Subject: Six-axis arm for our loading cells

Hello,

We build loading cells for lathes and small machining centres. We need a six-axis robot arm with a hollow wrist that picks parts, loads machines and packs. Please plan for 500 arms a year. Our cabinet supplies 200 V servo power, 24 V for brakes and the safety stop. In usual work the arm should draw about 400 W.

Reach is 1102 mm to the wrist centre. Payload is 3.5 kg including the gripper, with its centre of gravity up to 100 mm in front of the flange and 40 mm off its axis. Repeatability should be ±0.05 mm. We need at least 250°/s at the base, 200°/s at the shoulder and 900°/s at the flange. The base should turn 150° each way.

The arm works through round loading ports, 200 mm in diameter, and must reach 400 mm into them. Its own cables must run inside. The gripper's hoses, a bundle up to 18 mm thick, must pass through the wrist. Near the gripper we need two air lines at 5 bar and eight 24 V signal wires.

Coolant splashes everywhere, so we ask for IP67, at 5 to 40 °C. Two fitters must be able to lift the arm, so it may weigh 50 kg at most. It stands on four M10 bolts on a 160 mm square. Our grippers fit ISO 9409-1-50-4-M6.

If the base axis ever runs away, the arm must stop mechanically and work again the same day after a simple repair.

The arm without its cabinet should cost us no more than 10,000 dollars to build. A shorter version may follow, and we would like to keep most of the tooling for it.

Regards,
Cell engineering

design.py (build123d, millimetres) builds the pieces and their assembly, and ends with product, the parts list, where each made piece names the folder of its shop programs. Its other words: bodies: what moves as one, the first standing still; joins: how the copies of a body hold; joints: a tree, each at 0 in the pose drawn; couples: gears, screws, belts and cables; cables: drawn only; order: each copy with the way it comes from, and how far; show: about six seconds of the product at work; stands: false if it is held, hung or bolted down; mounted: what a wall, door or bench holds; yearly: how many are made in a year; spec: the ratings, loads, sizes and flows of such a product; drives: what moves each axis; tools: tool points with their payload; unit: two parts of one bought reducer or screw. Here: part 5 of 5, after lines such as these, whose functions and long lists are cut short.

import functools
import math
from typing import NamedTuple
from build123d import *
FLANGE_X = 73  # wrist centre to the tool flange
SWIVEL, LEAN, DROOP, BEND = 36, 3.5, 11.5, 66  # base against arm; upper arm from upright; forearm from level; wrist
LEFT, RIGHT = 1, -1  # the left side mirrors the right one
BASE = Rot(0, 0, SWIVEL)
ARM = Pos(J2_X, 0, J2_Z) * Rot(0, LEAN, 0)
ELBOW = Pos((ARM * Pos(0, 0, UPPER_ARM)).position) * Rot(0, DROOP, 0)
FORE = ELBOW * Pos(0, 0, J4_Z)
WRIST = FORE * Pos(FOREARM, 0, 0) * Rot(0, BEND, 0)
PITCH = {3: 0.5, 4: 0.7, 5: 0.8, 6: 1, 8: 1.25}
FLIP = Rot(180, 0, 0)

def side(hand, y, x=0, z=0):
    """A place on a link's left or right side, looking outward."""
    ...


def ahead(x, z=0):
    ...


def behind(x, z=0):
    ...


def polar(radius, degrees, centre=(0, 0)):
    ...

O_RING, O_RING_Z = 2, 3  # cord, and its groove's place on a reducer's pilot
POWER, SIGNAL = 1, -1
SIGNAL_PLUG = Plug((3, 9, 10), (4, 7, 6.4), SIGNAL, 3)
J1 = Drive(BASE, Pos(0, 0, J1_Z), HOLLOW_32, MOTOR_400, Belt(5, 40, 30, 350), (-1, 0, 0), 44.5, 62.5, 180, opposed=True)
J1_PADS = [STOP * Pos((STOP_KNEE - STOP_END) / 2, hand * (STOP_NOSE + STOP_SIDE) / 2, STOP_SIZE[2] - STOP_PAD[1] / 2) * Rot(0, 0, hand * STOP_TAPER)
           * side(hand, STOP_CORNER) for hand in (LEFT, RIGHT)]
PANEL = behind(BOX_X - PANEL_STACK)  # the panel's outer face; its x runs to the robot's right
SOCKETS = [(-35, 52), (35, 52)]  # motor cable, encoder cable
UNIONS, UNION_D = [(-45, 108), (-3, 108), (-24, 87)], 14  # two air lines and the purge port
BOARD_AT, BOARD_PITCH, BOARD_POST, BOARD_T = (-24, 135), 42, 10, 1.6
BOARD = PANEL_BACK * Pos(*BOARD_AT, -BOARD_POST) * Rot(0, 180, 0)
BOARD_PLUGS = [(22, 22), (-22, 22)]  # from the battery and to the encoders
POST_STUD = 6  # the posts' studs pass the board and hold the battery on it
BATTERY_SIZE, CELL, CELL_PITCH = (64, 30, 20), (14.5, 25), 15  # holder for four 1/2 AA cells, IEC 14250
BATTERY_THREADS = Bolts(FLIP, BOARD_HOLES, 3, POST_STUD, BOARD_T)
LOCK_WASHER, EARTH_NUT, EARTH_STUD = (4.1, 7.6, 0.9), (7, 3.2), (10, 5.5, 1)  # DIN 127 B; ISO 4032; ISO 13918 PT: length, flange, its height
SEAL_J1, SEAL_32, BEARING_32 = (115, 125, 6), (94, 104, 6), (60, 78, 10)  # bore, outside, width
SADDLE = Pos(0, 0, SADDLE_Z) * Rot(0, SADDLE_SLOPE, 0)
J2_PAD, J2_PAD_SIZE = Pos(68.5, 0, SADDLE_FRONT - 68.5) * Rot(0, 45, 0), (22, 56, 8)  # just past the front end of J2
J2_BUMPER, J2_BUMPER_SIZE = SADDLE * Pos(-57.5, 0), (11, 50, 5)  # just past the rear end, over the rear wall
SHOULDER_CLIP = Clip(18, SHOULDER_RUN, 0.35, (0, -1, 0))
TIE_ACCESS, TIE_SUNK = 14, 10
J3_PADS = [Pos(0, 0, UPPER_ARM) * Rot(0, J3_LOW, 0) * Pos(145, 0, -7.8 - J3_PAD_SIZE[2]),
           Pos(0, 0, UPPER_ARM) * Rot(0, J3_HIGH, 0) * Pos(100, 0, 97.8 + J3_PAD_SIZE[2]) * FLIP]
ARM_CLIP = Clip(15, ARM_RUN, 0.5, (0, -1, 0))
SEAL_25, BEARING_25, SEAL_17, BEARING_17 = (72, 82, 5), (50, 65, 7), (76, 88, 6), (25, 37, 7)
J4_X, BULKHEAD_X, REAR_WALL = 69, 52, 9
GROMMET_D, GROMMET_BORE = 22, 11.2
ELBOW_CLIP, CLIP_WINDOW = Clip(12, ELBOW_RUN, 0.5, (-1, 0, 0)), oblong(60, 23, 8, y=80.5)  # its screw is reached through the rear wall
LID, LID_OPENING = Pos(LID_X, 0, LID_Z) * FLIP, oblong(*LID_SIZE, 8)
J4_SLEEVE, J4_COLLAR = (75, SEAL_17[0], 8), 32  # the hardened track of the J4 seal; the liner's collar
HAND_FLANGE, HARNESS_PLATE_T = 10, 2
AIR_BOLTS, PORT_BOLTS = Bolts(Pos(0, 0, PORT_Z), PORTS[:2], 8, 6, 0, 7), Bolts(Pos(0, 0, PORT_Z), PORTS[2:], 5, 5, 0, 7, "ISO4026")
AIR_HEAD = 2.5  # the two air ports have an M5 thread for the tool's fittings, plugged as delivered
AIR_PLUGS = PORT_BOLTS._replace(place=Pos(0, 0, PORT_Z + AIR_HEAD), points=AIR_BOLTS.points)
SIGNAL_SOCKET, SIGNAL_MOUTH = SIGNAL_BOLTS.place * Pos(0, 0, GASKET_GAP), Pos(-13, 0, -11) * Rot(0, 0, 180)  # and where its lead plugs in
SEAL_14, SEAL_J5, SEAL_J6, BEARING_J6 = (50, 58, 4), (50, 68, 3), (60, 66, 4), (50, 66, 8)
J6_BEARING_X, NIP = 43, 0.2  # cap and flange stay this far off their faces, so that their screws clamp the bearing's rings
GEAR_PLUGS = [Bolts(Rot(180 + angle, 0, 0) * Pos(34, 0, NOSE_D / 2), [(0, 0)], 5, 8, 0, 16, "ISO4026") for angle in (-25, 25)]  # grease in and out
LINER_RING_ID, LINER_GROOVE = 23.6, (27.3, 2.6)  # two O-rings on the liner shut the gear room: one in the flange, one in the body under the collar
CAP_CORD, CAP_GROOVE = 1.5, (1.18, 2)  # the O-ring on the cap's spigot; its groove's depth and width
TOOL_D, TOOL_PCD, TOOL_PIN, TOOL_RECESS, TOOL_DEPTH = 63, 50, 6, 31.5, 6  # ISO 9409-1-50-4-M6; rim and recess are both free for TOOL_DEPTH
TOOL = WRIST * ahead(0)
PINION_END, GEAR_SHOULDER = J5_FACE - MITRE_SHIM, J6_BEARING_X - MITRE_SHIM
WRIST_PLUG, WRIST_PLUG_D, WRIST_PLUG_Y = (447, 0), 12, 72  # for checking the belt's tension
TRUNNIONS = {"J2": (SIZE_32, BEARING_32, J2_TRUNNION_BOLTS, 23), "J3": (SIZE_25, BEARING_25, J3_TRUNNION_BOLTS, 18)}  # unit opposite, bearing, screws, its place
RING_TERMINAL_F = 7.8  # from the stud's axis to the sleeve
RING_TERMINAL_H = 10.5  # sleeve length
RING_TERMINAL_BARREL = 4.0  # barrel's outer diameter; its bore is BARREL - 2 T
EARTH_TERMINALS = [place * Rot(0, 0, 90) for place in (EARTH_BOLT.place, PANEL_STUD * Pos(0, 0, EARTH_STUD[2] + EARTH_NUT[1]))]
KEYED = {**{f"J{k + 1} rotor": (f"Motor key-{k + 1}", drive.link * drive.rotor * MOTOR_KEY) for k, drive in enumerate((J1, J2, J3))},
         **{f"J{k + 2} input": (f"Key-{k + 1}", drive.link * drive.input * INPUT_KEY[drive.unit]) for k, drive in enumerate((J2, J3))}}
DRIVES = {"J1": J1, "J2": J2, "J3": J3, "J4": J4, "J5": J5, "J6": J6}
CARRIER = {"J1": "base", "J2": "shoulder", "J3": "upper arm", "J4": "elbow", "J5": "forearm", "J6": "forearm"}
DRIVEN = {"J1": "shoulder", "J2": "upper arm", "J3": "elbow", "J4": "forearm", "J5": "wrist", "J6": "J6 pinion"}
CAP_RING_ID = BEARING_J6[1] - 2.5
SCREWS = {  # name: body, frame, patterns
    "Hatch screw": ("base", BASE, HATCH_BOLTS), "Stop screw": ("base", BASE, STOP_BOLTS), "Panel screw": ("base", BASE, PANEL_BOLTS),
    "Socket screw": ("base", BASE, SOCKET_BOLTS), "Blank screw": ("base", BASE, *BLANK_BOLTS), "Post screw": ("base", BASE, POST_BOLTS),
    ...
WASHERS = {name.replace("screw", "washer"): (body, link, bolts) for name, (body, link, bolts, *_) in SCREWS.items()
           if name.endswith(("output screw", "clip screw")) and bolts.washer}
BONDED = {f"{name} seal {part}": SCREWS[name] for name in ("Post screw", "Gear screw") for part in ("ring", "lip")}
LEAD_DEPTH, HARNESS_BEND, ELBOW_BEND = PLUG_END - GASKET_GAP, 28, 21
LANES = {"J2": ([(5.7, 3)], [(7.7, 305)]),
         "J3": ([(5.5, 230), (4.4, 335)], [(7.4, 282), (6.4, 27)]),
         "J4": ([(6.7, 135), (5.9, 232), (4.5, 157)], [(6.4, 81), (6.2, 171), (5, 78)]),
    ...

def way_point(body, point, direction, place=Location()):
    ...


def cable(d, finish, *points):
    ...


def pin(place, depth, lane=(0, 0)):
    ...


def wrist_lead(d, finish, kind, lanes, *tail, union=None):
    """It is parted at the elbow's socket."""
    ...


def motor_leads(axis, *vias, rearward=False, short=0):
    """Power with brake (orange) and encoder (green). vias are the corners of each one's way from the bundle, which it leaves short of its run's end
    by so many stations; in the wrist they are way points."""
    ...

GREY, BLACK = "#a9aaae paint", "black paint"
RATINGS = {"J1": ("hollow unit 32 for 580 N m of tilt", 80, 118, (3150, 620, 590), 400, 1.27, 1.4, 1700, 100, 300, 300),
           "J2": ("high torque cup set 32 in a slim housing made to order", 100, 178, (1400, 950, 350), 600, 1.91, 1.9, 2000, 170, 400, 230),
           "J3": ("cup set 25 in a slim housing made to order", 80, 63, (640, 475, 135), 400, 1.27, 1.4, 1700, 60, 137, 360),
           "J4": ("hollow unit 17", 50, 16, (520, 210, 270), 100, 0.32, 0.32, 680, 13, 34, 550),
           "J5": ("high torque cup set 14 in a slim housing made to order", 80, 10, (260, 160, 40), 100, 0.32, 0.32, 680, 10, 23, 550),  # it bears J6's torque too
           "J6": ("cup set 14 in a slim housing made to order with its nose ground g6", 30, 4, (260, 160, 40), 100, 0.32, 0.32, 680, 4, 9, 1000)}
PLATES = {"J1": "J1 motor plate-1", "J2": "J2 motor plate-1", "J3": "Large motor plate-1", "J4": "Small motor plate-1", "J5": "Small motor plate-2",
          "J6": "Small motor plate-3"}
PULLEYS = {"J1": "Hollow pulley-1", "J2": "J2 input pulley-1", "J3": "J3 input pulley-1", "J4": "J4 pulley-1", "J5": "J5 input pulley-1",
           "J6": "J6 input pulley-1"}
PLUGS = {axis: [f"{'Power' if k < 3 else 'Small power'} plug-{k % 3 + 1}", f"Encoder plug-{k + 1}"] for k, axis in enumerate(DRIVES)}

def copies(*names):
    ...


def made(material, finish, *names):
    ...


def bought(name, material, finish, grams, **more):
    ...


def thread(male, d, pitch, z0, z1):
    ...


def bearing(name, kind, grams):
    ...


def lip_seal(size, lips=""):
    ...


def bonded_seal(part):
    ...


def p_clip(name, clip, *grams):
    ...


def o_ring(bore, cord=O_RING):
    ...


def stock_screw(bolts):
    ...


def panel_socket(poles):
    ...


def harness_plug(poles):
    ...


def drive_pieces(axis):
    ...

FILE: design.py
PIECES = {
    **made("aluminium A356", GREY, "Base", "Shoulder", "Arm root", "Arm fork", "Elbow housing", "Forearm tube", "Wrist fork", "Wrist body"),
    **made("aluminium 6063-T6", "#98999d paint", "Arm spacer"),
    **made("PC-ABS", "#a9aaae plastic", "Left shoulder cover", "Right shoulder cover", "Left arm cover", "Right arm cover", "Elbow cover"),
    **made("ABS", "chrome", "Left wrist cover", "Right wrist cover"),
    **made("steel DC01", BLACK, "Panel", "Upper blank", "Lower blank"),
    **made("steel DC01", GREY, "Hatch", "Elbow lid"),
    **made("aluminium 1050-H14", GREY, "Stop block"),
    **made("aluminium 5052-H32", GREY, "Panel frame", "Saddle plate"),
    **made("aluminium 6063-T6", "aluminium", "Crotch plate"),
    **made("stainless steel 304", "stainless steel", "Pinion shim", "Gear shim"),
    **made("mild steel S235", "zinc steel", "Large motor plate", "J1 motor plate", "J2 motor plate", "Small motor plate", "Harness plate"),
    **made("foam", "#8a8b8e rubber", "Hatch gasket", "Panel gasket", "Shoulder gasket", "Arm gasket", "Elbow gasket", "Elbow lid gasket", "Wrist gasket"),
    **made("rubber NBR", "#8a8b8e rubber", "Stop pad", "Saddle pad", "Saddle bumper", "Elbow stop pad", "Wrist stop pad", "Signal gasket"),
    **made("rubber NBR", "black rubber", "Socket gasket", "Blank gasket", "Union gasket"),
    **made("aluminium 7075-T6", "aluminium", "J2 trunnion", "J3 trunnion", "Hollow pulley", "J4 pulley", "J4 drive shaft"),
    **made("aluminium 6061-T6", "#8d8e92 paint", "Nose cap"),
    **made("case-hardening steel 16MnCr5", "grey steel", "Mitre pinion", "Mitre gear"),
    **made("stainless steel 303", "grey steel", "Tool flange"),
    **made("acetal (POM)", "white plastic", "J1 liner", "J2 liner", "J3 liner", "J4 liner", "Wrist liner"),
    **made("FR4", "green", "Battery board"),
    **{name: piece for axis in DRIVES for name, piece in drive_pieces(axis).items()},
    **bearing("J2", "thin section ball bearing 6812-2RS, 60 x 78 x 10", 105), **bearing("J3", "thin section ball bearing 6810-2RS, 50 x 65 x 7", 52),
    **bearing("J4", "BEARING 6805", 22), **bearing("J5", "thin section ball bearing 6810-2RS, 50 x 65 x 7", 52),
    **bearing("J6", "slim crossed roller bearing 50 x 66 x 8, 5.1 kN", 80), **bearing("Liner", "thin section ball bearing 6703-2Z C3, 17 x 23 x 4", 4),
    **{f"{axis} seal": lip_seal(size) for axis, size in zip(DRIVES, (SEAL_J1, SEAL_32, SEAL_25, SEAL_17))},
    **{f"{name} seal": lip_seal(size, "twin lip, ") for name, size in (("J5", SEAL_14), ("J5 bearing", SEAL_J5), ("J6", SEAL_J6))},
    **{name: bonded_seal(name.split()[-1]) for name in BONDED}, "Nose cap O-ring": o_ring(CAP_RING_ID, CAP_CORD),
    "J4 seal sleeve": bought("shaft wear sleeve {} x {} x {}, hard stainless, plunge ground".format(*J4_SLEEVE), "stainless steel", "bright steel", 7.5),
    **{f"{axis} trunnion O-ring": o_ring(unit.body_d - 1.5 * O_RING) for axis, (unit, *_) in TRUNNIONS.items()}, "Liner O-ring": o_ring(LINER_RING_ID),
    # The screws but the earth screw come with a locking patch, which also seals the threads that run through a wall; here they are plain
    **{name: stock_screw(bolts) for name, (_, _, bolts, *_) in SCREWS.items()},
    **{name: {"bought": f"ISO7089 M{bolts.m}", "finish": "zinc steel"} for name, (_, _, bolts) in WASHERS.items()},
    "Arm dowel": {"bought": "ISO2338 6x12"}, "Forearm dowel": {"bought": "ISO2338 6x12"}, "Gear dowel": {"bought": "ISO2338 3x8"},
    "Key": bought("parallel key DIN6885 A 5 x 5 x 12, steel C45", "steel C45", "bright steel", 2.14),
    "Motor key": bought("parallel key DIN6885 A 5 x 5 x 22, steel C45", "steel C45", "bright steel", 4.1),
    "Forearm grommet": bought(f"split cable grommet for a {GROMMET_D} mm hole, {HARNESS_PLATE_T} mm wall, that grips 11 to 12 mm", "rubber NBR", "black rubber", 2),
    **{f"Elbow {part}": bought(f"modular rectangular connector, {kind}, 12 poles 250 V 5 A, 24 signal poles, 2 air contacts", "PBT-GF30", "black plastic", 16)
       for part, kind in (("socket", "flange socket"), ("plug", "latching plug with cable clamp"))},
    "Board post": bought(f"male-female hexagon standoff M3 x {BOARD_POST} + {POST_STUD}, 5.5 across flats, brass", "brass", "brass", 2.23,
                         threads=[thread(True, 3, 0.5, -0.75, -POST_STUD), thread(False, 3, 0.5, BOARD_POST, BOARD_POST - POST_STUD)]),
    "Battery": bought("lithium backup battery 3.6 V 4.8 Ah, four 1/2 AA primary cells in a holder {} x {} x {}, with protection".format(*BATTERY_SIZE),
                      "PP", "purple plastic", 55, threads=BATTERY_THREADS.threads()),
    **{f"{name} {part}": unit(poles) for name, poles in (("Power", "37 poles, 250 V 13 A"), ("Encoder", "55 poles, 5 A"))
       for part, unit in (("socket", panel_socket), ("harness plug", harness_plug))},
    "Socket cap": bought("screw cap for circular connector size 24", "PA6", "black plastic", 14, threads=[thread(False, 38, 1.5, 7, 21)]),
    "Air union": bought("push-in bulkhead union, 6 to 4 mm tube, M14 x 1", "brass", "nickel", 24, threads=[thread(True, UNION_D, 1, 0, -18)]),
    "Union nut": bought("panel nut M14 x 1", "brass", "nickel", 4, threads=[thread(False, UNION_D, 1, 0, -4)]),
    "Air plug": bought("blanking plug for 6 mm push-in fittings", "PP", "#b8620f plastic", 1),
    "Air port": bought("bulkhead adaptor M8 with sealing ring, M5 female to a barb for 4 mm tube", "brass", "nickel", 3,
                       threads=[thread(True, AIR_BOLTS.m, PITCH[AIR_BOLTS.m], 0, -AIR_BOLTS.length),
                                thread(False, AIR_PLUGS.m, PITCH[AIR_PLUGS.m], AIR_HEAD, AIR_HEAD - AIR_PLUGS.length - 1.5)]),
    "Signal socket": bought("rectangular flange socket for tool signals, 10 poles, 24 V 1 A", "zinc", "grey steel", 22),
    "Power plug": bought("keyed motor plug for three phases, earth and brake, 6 poles at 4.2 mm, 250 V 12 A", "PBT-GF30", "black plastic", 7),
    "Small power plug": bought("keyed motor plug for three phases, earth and brake, 6 poles at 3.8 mm, 250 V 5 A", "PBT-GF30", "black plastic", 4),
    "Encoder plug": bought("keyed encoder plug, 7 poles, 30 V 1 A", "PBT-GF30", "black plastic", 2),
    "Signal plug": bought("keyed plug for tool signals, 10 poles, 30 V 1 A", "PBT-GF30", "black plastic", 2),
    **p_clip("Harness clip", SHOULDER_CLIP, 7.3, 1.9), **p_clip("Arm harness clip", ARM_CLIP, 6.6, 1.6), **p_clip("Elbow harness clip", ELBOW_CLIP, 5.9, 1.3),
    "Earth terminal": bought("crimp ring terminal M4, blue, 1.5-2.5 mm2", "copper, tinned", "tin", 0.74),
    "Earth terminal sleeve": bought("crimp ring terminal M4, blue, 1.5-2.5 mm2", "pvc", "blue plastic", 0.09),
    "Earth washer": bought("spring lock washer M4, DIN 127 B, 4.1 x 7.6 x 0.9", "spring steel", "zinc steel", 0.2),
    "Earth stud": bought("weld stud M4 x 10, ISO 13918 PT, steel 4.8, copper plated", "mild steel S235", "copper plated steel", 0.88,
                         threads=[thread(True, 4, 0.7, EARTH_STUD[2], EARTH_STUD[0])]),
    "Earth nut": {"bought": "ISO4032 M4", "finish": "zinc steel"},
    "Access plug": bought(f"barbed sealing plug for a {TIE_ACCESS} mm hole, 5 mm wall", "TPE", "#a9aaae plastic", 1),
    "Cover plug": bought(f"barbed sealing plug for a {WRIST_PLUG_D} mm hole, 2 mm wall", "TPE", "#77787c plastic", 1)}

MEMBERS = {
    "base": ["Base"],
    "shoulder": ["Shoulder", "J1 seal", "J1 liner", "Saddle plate", "Shoulder gasket", "Left shoulder cover", "Right shoulder cover", "J2 trunnion",
                 "J2 trunnion O-ring", "J2 liner", "J2 bearing inner ring", "Saddle pad", "Saddle bumper", "Harness clip-1", "Harness clip liner-1"],
    "upper arm": ["Arm root", "Arm spacer", "Arm fork", "Arm dowel", "Access plug", "Arm gasket", "Left arm cover", "Right arm cover", "J2 seal",
                  "J2 bearing outer ring", "J3 trunnion", "J3 trunnion O-ring", "J3 liner", "J3 bearing inner ring", "Elbow stop pad", "Arm harness clip",
                  "Arm harness clip liner"],
    "elbow": ["Elbow housing", "Elbow gasket", "Elbow cover", "Elbow socket", "Elbow plug", "J3 seal", "J3 bearing outer ring", "J4 bearing outer ring", "J4 seal",
              "Elbow lid", "Elbow lid gasket", "Elbow harness clip", "Elbow harness clip liner"],
    "forearm": ["Forearm tube", "Wrist fork", "Forearm dowel", "J4 liner", "Liner bearing inner ring", "J4 seal sleeve", "Crotch plate", "Wrist stop pad",
                "Air port", "Signal gasket", "Signal socket", "Wrist gasket", "Left wrist cover", "Right wrist cover", "Cover plug", "J5 bearing inner ring",
                "Harness plate", "Forearm grommet", "Signal plug"],
    "wrist": ["Wrist body", "J5 seal", "J5 bearing seal", "J5 bearing outer ring", "J6 bearing outer ring", "Nose cap", "Nose cap O-ring", "J6 seal", "Wrist liner",
              "Liner O-ring-2"],
    "flange": ["Tool flange", "Mitre gear", "Gear shim", "Gear dowel", "J6 bearing inner ring", "Liner O-ring-1"],
    "J6 pinion": ["Mitre pinion", "Pinion shim"],
    **{f"{axis} input": [f"{axis} reducer input", PULLEYS[axis]] for axis in DRIVES},
    **{f"{axis} rotor": [f"{axis} motor rotor", f"{axis} motor pulley"] for axis in DRIVES}}

for axis in DRIVES:
    MEMBERS[CARRIER[axis]] += [PLATES[axis], *PLUGS[axis], *(f"{axis} {part}" for part in ("reducer housing", "O-ring", "motor stator", "motor brake",
                                                                                           "motor encoder", "belt"))]
    MEMBERS[DRIVEN[axis]].append(f"{axis} reducer output")
MEMBERS["J4 input"] += ["J4 drive shaft", "J4 bearing inner ring", "Liner bearing outer ring"]
for body, (key, _) in KEYED.items():
    MEMBERS[body].append(key)
for name, (body, *_) in (SCREWS | WASHERS | BONDED).items():
    MEMBERS[body].append(name)


def hinge(name, on, moves, place, limits=None):
    joint = {"name": name, "type": "hinge", "on": on, "moves": moves, "at": list(place.position), "axis": list(place.z_axis.direction)}
    return {**joint, "range": limits} if limits else joint


def way(place, x=0, y=0, z=1):
    return [round(c, 5) for c in ((place * Pos(x, y, z)).position - place.position)]


def put(place, travel, *names):
    """A step of the order: the pieces come in against the z of place."""
    return {"put": copies(*names), "from": way(place), "travel": travel}


def screw_in(*names):
    return [put(SCREWS[name][1] * SCREWS[name][2].place, SCREWS[name][2].length + 1, name) for name in names]


def group(name, first, *steps):
    return {"group": name, "steps": [{"put": copies(*first)}, *steps]}


def opened(name):
    return {"put": copies(name), "in_place": "opened"}


def key_in(body):
    return [put(KEYED[body][1], 4, KEYED[body][0])] if body in KEYED else []


def motor_group(axis):
    """The leads are threaded through each joint with bare contacts, which are then clipped into the plugs; but for J4's, these come with the motor here"""
    mount = DRIVES[axis].link * DRIVES[axis].mount
    return group(f"{axis} motor", [f"{axis} motor {part}" for part in ("stator", "brake", "encoder", "rotor")], put(mount, 35, PLATES[axis]),
                 *screw_in(f"{axis} motor screw"), *key_in(f"{axis} rotor"), put(mount, 15, f"{axis} motor pulley"), *screw_in(f"{axis} motor set screw"),
                 *[put(mount * ahead(0), 8, *PLUGS[axis])] * (axis != "J4"))


def reducer_group(axis, *more):
    drive = DRIVES[axis]
    rear = drive.link * drive.large
    pulley = [put(rear, 10, "J4 drive shaft" if axis == "J4" else PULLEYS[axis]), *screw_in(f"{axis} input screw")] if drive.unit.bore else [
        *key_in(f"{axis} input"), put(rear, 15, PULLEYS[axis]), *screw_in(f"{axis} input set screw")]
    return group(f"{axis} reducer", [f"{axis} reducer {part}" for part in ("housing", "output", "input")], opened(f"{axis} O-ring"), *pulley, *more)


def side_drive(axis, travel):
    """Reducer and motor go in from the belt's side."""
    out = DRIVES[axis].link * DRIVES[axis].run
    return [put(out, 70, f"@{axis} reducer"), *screw_in(f"{axis} flange screw"), motor_group(axis), put(out, travel, f"@{axis} motor"),
            *screw_in(f"{axis} plate screw"), belt_on(axis)]


def close_joint(axis, travel):
    """The output screws are driven through the far cheek; then bearing and trunnion go in there."""
    return [put(TO_RIGHT, travel, f"{axis} output washer"), put(TO_RIGHT, travel, f"{axis} output screw"),
            put(TO_RIGHT, 55, f"{axis} bearing inner ring", f"{axis} bearing outer ring"),
            group(f"{axis} trunnion", [f"{axis} trunnion"], opened(f"{axis} trunnion O-ring"), put(TO_RIGHT, 20, f"{axis} liner")), put(TO_RIGHT, 55, f"@{axis} trunnion"),
            *screw_in(f"{axis} trunnion screw")]


def belt_on(axis):
    """The harness runs through the belts of J1 and J4: for a change it is unplugged at the panel, or behind the elbow."""
    # With the motor plate pushed in it is hung on the motor's pulley, slid on at the open side of the reducer's, and tensioned
    return {"put": copies(f"{axis} belt"), "in_place": "wound"}


def clip_on(link, band, copy, *path):
    """The clip is bent round the harness, and goes to its boss with the screw through its legs."""
    screw, washer = f"{link} clip screw", f"{link} clip washer"
    _, frame, bolt = SCREWS[screw]
    place = frame * bolt.place
    return [group(f"{link} clip", [f"{band}-{copy}", f"{band} liner-{copy}"], put(place * ahead(0), 12, washer), put(place, 25, screw)),
            {"put": [f"@{link} clip"], "path": [way(place, z=bolt.length), *path]}]


def side_covers(name):
    return [step for k, (hand, word) in enumerate(((TO_LEFT, "Left"), (TO_RIGHT, "Right")))
            for step in (put(hand, 40, f"{name} gasket-{k + 1}"), put(hand, 40, f"{word} {name.lower()} cover"),
                         *screw_in(f"{word} {name.lower()} cover screw"))]


TO_LEFT, TO_RIGHT, FRONT, REAR, OUT = side(LEFT, 0), side(RIGHT, 0), FORE * ahead(0), FORE * behind(0), BASE * PANEL
ORDER = [
    {"put": copies("Base")},
    group("stop", ["Stop block"], *(put(BASE * pad, 5, name) for pad, name in zip(J1_PADS, copies("Stop pad")))), put(BASE, 20, "@stop"), *screw_in("Stop screw"),
    reducer_group("J1"), put(BASE, 70, "@J1 reducer"), *screw_in("J1 flange screw"),
    motor_group("J1"), {"put": ["@J1 motor"], "path": [way(BASE, -28.5, 0, 0), way(BASE, 0, 0, 8.5), way(BASE, -110, 0, 0)]}, *screw_in("J1 plate screw"),
    belt_on("J1"),
    group("shoulder", ["Shoulder"], put(FLIP, 15, "J1 liner"), put(FLIP, 10, "J1 seal")), put(BASE, 85, "@shoulder"),
    put(BASE, 10, "J1 output washer"), *screw_in("J1 output screw"),
    put(SADDLE, 3, "Saddle plate"), *screw_in("Saddle screw"), put(J2_PAD, 3, "Saddle pad"), put(J2_BUMPER, 3, "Saddle bumper"),
    group("root", ["Arm root"], put(TO_LEFT, 10, "J2 seal-1"), put(TO_RIGHT, 10, "J2 seal-2")),
    put(ARM, 140, "@root"), reducer_group("J2"), *side_drive("J2", 145), *close_joint("J2", 125),
    put(ARM, 10, "Arm dowel-1", "Arm dowel-2"), put(ARM, 10, "Arm spacer"), put(ARM, 202, "Tie bolt"),
    put(ARM, 10, "Arm dowel-3", "Arm dowel-4"), put(ARM, 10, "Arm fork"), put(ARM, 125, "Arm fork screw"), put(ARM, 8, "Access plug"),
    *(put(ARM * pad, 3, name) for pad, name in zip(J3_PADS, copies("Elbow stop pad"))),
    group("elbow", ["Elbow housing"], put(TO_LEFT, 10, "J3 seal-1"), put(TO_RIGHT, 10, "J3 seal-2"),
          *screw_in("Grease plug", "Eye thread plug")),
    put(ARM, 130, "@elbow"), reducer_group("J3"), *side_drive("J3", 135), *close_joint("J3", 135),
    *clip_on("Elbow", "Elbow harness clip", 1, way(ELBOW, -20, 0, 0), way(ELBOW, 0, 0, -87), way(ELBOW, -70, 0, 0)),
    reducer_group("J4"), put(FRONT, 175, "@J4 reducer"), *screw_in("J4 flange screw"), put(FRONT, 10, "J4 seal"),
    # A bolt through the hollow shaft draws the J4 bearing on by its inner ring.
    put(REAR, 30, "J4 bearing inner ring", "J4 bearing outer ring"),
    group("tube", ["Forearm tube"], put(REAR, 10, "J4 seal sleeve"), put(REAR, 8, "J4 liner")), put(FRONT, 175, "@tube"), *screw_in("J4 output screw"),
    group("J4 pulley", ["J4 pulley"], put(FRONT, 20, "Liner bearing inner ring", "Liner bearing outer ring")), put(REAR, 24, "@J4 pulley"),
    *screw_in("J4 pulley set screw"),
    motor_group("J4"), put(REAR, 102, "@J4 motor"), *screw_in("J4 plate screw"), belt_on("J4"),
    put(ELBOW * LID, 50, *PLUGS["J4"]), put(ELBOW * LID, 8, "Elbow lid gasket"), put(ELBOW * LID, 8, "Elbow lid"), *screw_in("Elbow lid screw"),
    put(FRONT, 10, "Forearm dowel"),
    group("fork", ["Wrist fork"], put(FORE, 15, "Air port"), *screw_in("Air port plug", "Port plug")),
    # The wrist fork's screws are driven through the crotch opening with a bit socket on a 250 mm extension, before the wrist motors go in.
    put(FRONT, 10, "@fork"), put(FRONT, 285, "Harness plate"), *screw_in("Wrist fork screw"), opened("Forearm grommet"),
    put(FORE, 5, "Signal gasket"), put(FORE, 20, "Signal socket"), *screw_in("Signal socket screw"),
    {"put": copies("Signal plug"), "path": [way(FORE, -6, 0, 0), way(FORE, 0, 0, -20), way(FORE, 200, 0, 0)]},
    put(FRONT, 125, "Crotch plate"), *screw_in("Crotch screw"), put(FRONT, 3, "Wrist stop pad"),
    group("wrist", ["Wrist body"], put(TO_RIGHT, 14, "J5 bearing inner ring", "J5 bearing outer ring"), put(TO_RIGHT, 6, "J5 bearing seal"),
          put(TO_LEFT, 10, "J5 seal")),
    put(FRONT, 90, "@wrist"), reducer_group("J5"), *side_drive("J5", 110), *screw_in("J5 output screw"),
    reducer_group("J6", put(TO_LEFT, 10, "Pinion shim"), put(TO_LEFT, 10, "Mitre pinion"), *screw_in("J6 output screw")), *side_drive("J6", 110),
    group("gear", ["Mitre gear"], put(TOOL, 8, "Gear shim"), put(TOOL, 12, "J6 bearing inner ring", "J6 bearing outer ring")), put(TOOL, 45, "@gear"),
    group("cap", ["Nose cap"], opened("Nose cap O-ring"), put(TOOL, 6, "J6 seal")), put(TOOL, 10, "@cap"), *screw_in("Nose cap screw"),
    group("flange", ["Tool flange"], put(TOOL * FLIP, 6, "Gear dowel"), put(TOOL * FLIP, 4, "Liner O-ring-1")), put(TOOL, 22, "@flange"),
    put(TOOL, 10, "Gear screw seal ring", "Gear screw seal lip"), *screw_in("Gear screw"),
    put(TOOL * FLIP, 15, "Liner O-ring-2"), put(TOOL * FLIP, 100, "Wrist liner"), *screw_in("Liner screw"),
    # A third of the gear room is filled with grease through one hole while the other vents; the air that is left takes up its swelling.
    *(put(WRIST * bolts.place, bolts.length + 1, name) for bolts, name in zip(GEAR_PLUGS, copies("Wrist grease plug"))),
    *side_covers("Wrist"), put(TO_LEFT, 6, "Cover plug-1"), put(TO_RIGHT, 6, "Cover plug-2"),
    put(REAR, 15, "Elbow socket"), *screw_in("Elbow socket screw"), put(REAR, 8, "Elbow plug"),
    put(REAR, 25, "Elbow gasket"), put(REAR, 25, "Elbow cover"), *screw_in("Elbow cover screw"),
    *clip_on("Arm", "Arm harness clip", 1, way(TO_RIGHT, z=20)), *clip_on("Shoulder", "Harness clip", 1, way(TO_RIGHT, z=20)), *side_covers("Arm"), *side_covers("Shoulder"),
    *clip_on("Base", "Harness clip", 2, way(BASE, 0, -10, 0), way(BASE, 0, 0, -60)),
    put(OUT, 32, "Earth terminal-1", "Earth terminal sleeve-1"), put(OUT, 32, "Earth washer-1"), *screw_in("Earth screw"),
    group("board", ["Battery board"], put(OUT * FLIP, 5, "Battery"), put(OUT, 8, "Board post")),
    group("panel", ["Panel"], put(OUT * FLIP, 3, "Earth stud"), put(OUT * FLIP, 12, "Earth nut-1"),
          put(OUT * FLIP, 12, "Earth terminal-2", "Earth terminal sleeve-2"), put(OUT * FLIP, 12, "Earth washer-2"), put(OUT * FLIP, 12, "Earth nut-2"),
          put(OUT, 3, "Socket gasket", "Blank gasket", "Union gasket"), put(OUT, 20, "Power socket", "Encoder socket"),
          *screw_in("Socket screw"), put(OUT, 16, "Socket cap"),
          put(OUT, 20, "Air union"), put(OUT * FLIP, 18, "Union nut"), put(OUT, 14, "Air plug"), put(OUT, 5, "Upper blank", "Lower blank"),
          *screw_in("Blank screw"),
          put(OUT * FLIP, 5, "@board"), put(OUT, 3, "Post screw seal ring", "Post screw seal lip"), *screw_in("Post screw"),
          put(OUT * FLIP, 10, "Power harness plug", "Encoder harness plug")),
    put(OUT, 10, "Panel frame"), put(OUT, 5, "Panel gasket"), put(OUT, 42, "@panel"), *screw_in("Panel screw"),
    put(FLIP, 8, "Hatch gasket"), put(FLIP, 8, "Hatch"), *screw_in("Hatch screw")]

product = {
    "name": "Six-axis industrial robot arm with a hollow wrist",
    "yearly": 500,
    "pieces": PIECES,
    "bodies": {body: copies(*names) for body, names in MEMBERS.items()},
    "joins": [[*copies(a), *copies(b), how] for a, b, how in (
        ("J1 seal", "Shoulder", "press"), ("J2 seal-1", "Arm root", "press"), ("J2 seal-2", "Arm root", "press"), ("J3 seal-1", "Elbow housing", "press"),
        ("J3 seal-2", "Elbow housing", "press"), ("J4 seal", "Elbow housing", "press"), ("J5 seal", "Wrist body", "press"), ("J6 seal", "Nose cap", "press"),
        ("J5 bearing seal", "Wrist body", "press"), ("J4 seal sleeve", "Forearm tube", "press"), ("J2 bearing outer ring", "Arm root", "press"),
        ("J3 bearing outer ring", "Elbow housing", "press"), ("J4 bearing inner ring", "J4 drive shaft", "press"), ("Liner bearing outer ring", "J4 pulley", "press"),
        ("J5 bearing outer ring", "Wrist body", "press"), ("J2 liner", "J2 trunnion", "press"), ("J2 liner", "J2 trunnion", "snap"), ("J3 liner", "J3 trunnion", "snap"),
        ("J1 liner", "Shoulder", "press"), ("J3 liner", "J3 trunnion", "press"), ("J4 liner", "Forearm tube", "press"), ("Wrist liner", "Wrist body", "press"),
        ("Gear dowel", "Tool flange", "press"), ("Earth stud", "Panel", "weld"),
        ("Saddle pad", "Shoulder", "glue"), ("Saddle bumper", "Shoulder", "glue"),
        *((pad, seat, "glue") for name, seat in (("Stop pad", "Stop block"), ("Elbow stop pad", "Arm fork"), ("Wrist stop pad", "Crotch plate")) for pad in copies(name)),
        # The machined joints of the shell are screwed up on anaerobic flange sealant
        ("Panel frame", "Base", "glue"), ("Saddle plate", "Shoulder", "glue"), ("Arm spacer", "Arm root", "glue"), ("Arm fork", "Arm spacer", "glue"),
        ("Wrist fork", "Forearm tube", "glue"), ("Crotch plate", "Wrist fork", "glue"),
        *((foam, seat, "glue") for name, seat in (("Hatch gasket", "Base"), ("Panel gasket", "Panel frame"), ("Shoulder gasket", "Shoulder"), ("Arm gasket", "Arm fork"),
                                                  ("Elbow gasket", "Elbow housing"), ("Elbow lid gasket", "Elbow housing"), ("Wrist gasket", "Wrist fork"))
          for foam in copies(name)),
        ("Cover plug-1", "Left wrist cover", "snap"), ("Cover plug-2", "Right wrist cover", "snap"),
        *((plug, "Arm fork", "snap") for plug in copies("Access plug")),
        *((pin, "Arm spacer", "press") for pin in copies("Arm dowel")), *((pin, "Forearm tube", "press") for pin in copies("Forearm dowel")),
        # The leads' plugs latch in their sockets, and the unions' collets grip the air plugs
        ("Signal plug", "Signal socket", "press"), ("Elbow plug", "Elbow socket", "press"),
        *((plug, f"{axis} motor encoder", "press") for axis in DRIVES for plug in PLUGS[axis]),
        *((plug, union, "press") for plug, union in zip(copies("Air plug"), copies("Air union"))))],
    "joints": [
        hinge("J1", "base", "shoulder", J1.seat, [SWIVEL - 170, SWIVEL + 170]),
        hinge("J2", "shoulder", "upper arm", ARM * TO_LEFT, [-80 - LEAN, 135 - LEAN]),
        # With J4 turned, the forearm's corners come to the fork sooner, and the controller keeps J3 10 degrees short of its lower end.
        hinge("J3", "upper arm", "elbow", ELBOW * TO_LEFT, [-190 - DROOP + LEAN, 70 - DROOP + LEAN]),
        hinge("J4", "elbow", "forearm", FORE * ahead(J4_X), [-190, 190]),
        hinge("J5", "forearm", "wrist", WRIST * TO_LEFT, [-120 - BEND, 120 - BEND]),
        hinge("J6", "wrist", "flange", WRIST * ahead(J6_BEARING_X), [-360, 360]),
        hinge("J6 pinion", "wrist", "J6 pinion", WRIST * side(LEFT, -PINION_END)),
        *(hinge(f"{axis} input", CARRIER[axis], f"{axis} input", drive.link * drive.run) for axis, drive in DRIVES.items()),
        *(hinge(f"{axis} rotor", CARRIER[axis], f"{axis} rotor", drive.link * drive.small) for axis, drive in DRIVES.items())],
    "couples": [
        # The J6 reducer stands on the forearm, so its input turns with J5 too, and the controller adds that to the J6 motor's angle
        {"follows": "J6 pinion", "drive": "J6", "ratio": 1, "between": ["Mitre pinion-1", "Mitre gear-1"]},
        *({"follows": f"{axis} input", "drive": "J6 pinion" if axis == "J6" else axis, "ratio": RATINGS[axis][1] * (-1 if axis in ("J2", "J3", "J5") else 1),
           "between": copies(f"{axis} reducer input", f"{axis} reducer output"), "unit": True} for axis in DRIVES),
        *({"follows": f"{axis} rotor", "drive": f"{axis} input", "between": [f"{axis} motor pulley-1", PULLEYS[axis]], "belt": f"{axis} belt-1"}
          for axis in DRIVES)],
    "drives": [{"joint": axis, "by": copies(f"{axis} motor stator", f"{axis} motor rotor"), "rated": rated, "peak": peak, "speed": speed, "brake": True,
                **({"with": "J5"} if axis == "J6" else {})} for axis, (*_, rated, peak, speed) in RATINGS.items()],
    # The tool point is the flange's centre, which lies in the bore; this is the face beside it
    "tools": [{"on": "Tool flange-1", "at": list((TOOL * Pos(TOOL_D / 3, 0, FLANGE_X)).position), "payload_kg": 3.5}],
    # Rails, all from the controller in its own cabinet, whose two-channel stop circuit cuts the servo drives and the brake supply:
    #   200 V three-phase from six servo drives, peak 8.5 A (J1), 12 A (J2), 6 A (J3), 3 A (J4, J5, J6): power socket, orange leads;
    #   protective earth: power socket, a core in each orange lead, and yellow-green leads to the screw in the base and the stud on the panel;
    #   24 V 2 A from six brake outputs: power socket, a pair in each orange lead;
    #   5 V 0.6 A and serial data to the drives' encoder inputs: encoder socket, green leads;
    #   3.6 V 0.3 mA from the battery board while the controller is off: red leads, spliced to the green ones at the encoder socket;
    #   24 V 1 A and tool signals: encoder socket, grey lead to the signal socket.  Air at 5 bar: two unions, blue tubes to the ports on the forearm.
    "cables": [
        *motor_leads("J1", [(-90, 31, 24), (-44, 70, 24), (-16, 47, 24)], [(-96, -34, 31), (-56, -30, 24)]),
        *motor_leads("J2", [(-6, -93, 325), (-26, -86, 273)], [(14, -71, 302)], rearward=True),
        *motor_leads("J3", [(-55, -66, 440), (-55, -78, 392)], [(-28, -75, 432), (-26, -69, 346)], rearward=True),
        *motor_leads("J4", [(-37, 22, 42), (-41, 30, -45)], [(-25, 21, 13), (-30, 24, -7), (-5, 19, -35)], short=3),
        *motor_leads("J5", [((320, -25, -28), (1, -0.1, 0))], [((323, -24, 27), (1, 0, 0))]),
        *motor_leads("J6", [((284, 21, -3), (0.2, 1, -0.2))], []),
        *(tube for union, lanes, port in zip(UNIONS, LANES["air"], AIR_BOLTS.spots())
          for tube in wrist_lead(4, "blue plastic", SIGNAL, lanes, way_point("forearm", (0, 0, -12), (0, 0, 1), port), union=union)),
        *wrist_lead(3, "grey rubber", SIGNAL, LANES["tool"], way_point("forearm", (323, 0, 29), (1, 0, 0.1)),
                    way_point("forearm", (SIGNAL_PLUG.body[0], 0, 0), (-1, 0, 0), SIGNAL_SOCKET * SIGNAL_MOUTH)),
        *(cable(3, "#9bb81e rubber", pin(SOCKETS[0], LEAD_DEPTH, (12, angle)), way_point("base", *via),
                way_point("base", (RING_TERMINAL_F + RING_TERMINAL_H, 0, RING_TERMINAL_BARREL / 2), (-1, 0, 0), terminal))
          for terminal, angle, via in zip(EARTH_TERMINALS, (150, 80), (((-131, 52, 59), (0.7, 0.5, -0.5)), ((-122, 12, 75), (-0.3, -0.9, 0.2))))),
        cable(2, "red rubber", way_point("base", (*BOARD_PLUGS[0], BOARD_T), (0, 0, 1), BOARD),
              way_point("base", (BOARD_PLUGS[0][0], BATTERY_SIZE[1] / 2, BOARD_T + 10), (0, -1, 0), BOARD)),
        cable(3, "red rubber", way_point("base", (*BOARD_PLUGS[1], BOARD_T), (0, 0, 1), BOARD), way_point("base", (-24, 4, 27), (-0.1, -1, 0), BOARD),
              way_point("base", (-56, -58, 24), (-0.3, -1, -0.2), BOARD), way_point("base", (*polar(12, 90, SOCKETS[1]), -LEAD_DEPTH), (0, 0, 1), PANEL))],
    "order": ORDER,
    "show": [{"move": {"J1": 70, "J2": 45, "J3": 5, "J5": -40}, "seconds": 1.3}, {"move": {"J2": 58, "J3": -5, "J5": -43, "J6": 90}, "seconds": 0.7},
             {"move": {"J2": 20, "J3": -25, "J5": 10}, "seconds": 0.8}, {"move": {"J1": -105, "J4": 100, "J5": -110, "J6": -270}, "seconds": 1.6},
             {"move": {"J2": 45, "J3": 0, "J4": 0, "J5": -35}, "seconds": 1}, {"move": {axis: 0 for axis in DRIVES}, "seconds": 1.3}],
    "stands": False,
    "mounted": ["Base-1"],
    "spec": {"grams": 39000, "ip": 67, "volts": 200, "watts": 400, "mates": [["Tool flange-1", "PCD 50"], ["Base-1", "holes 160"]]},
}
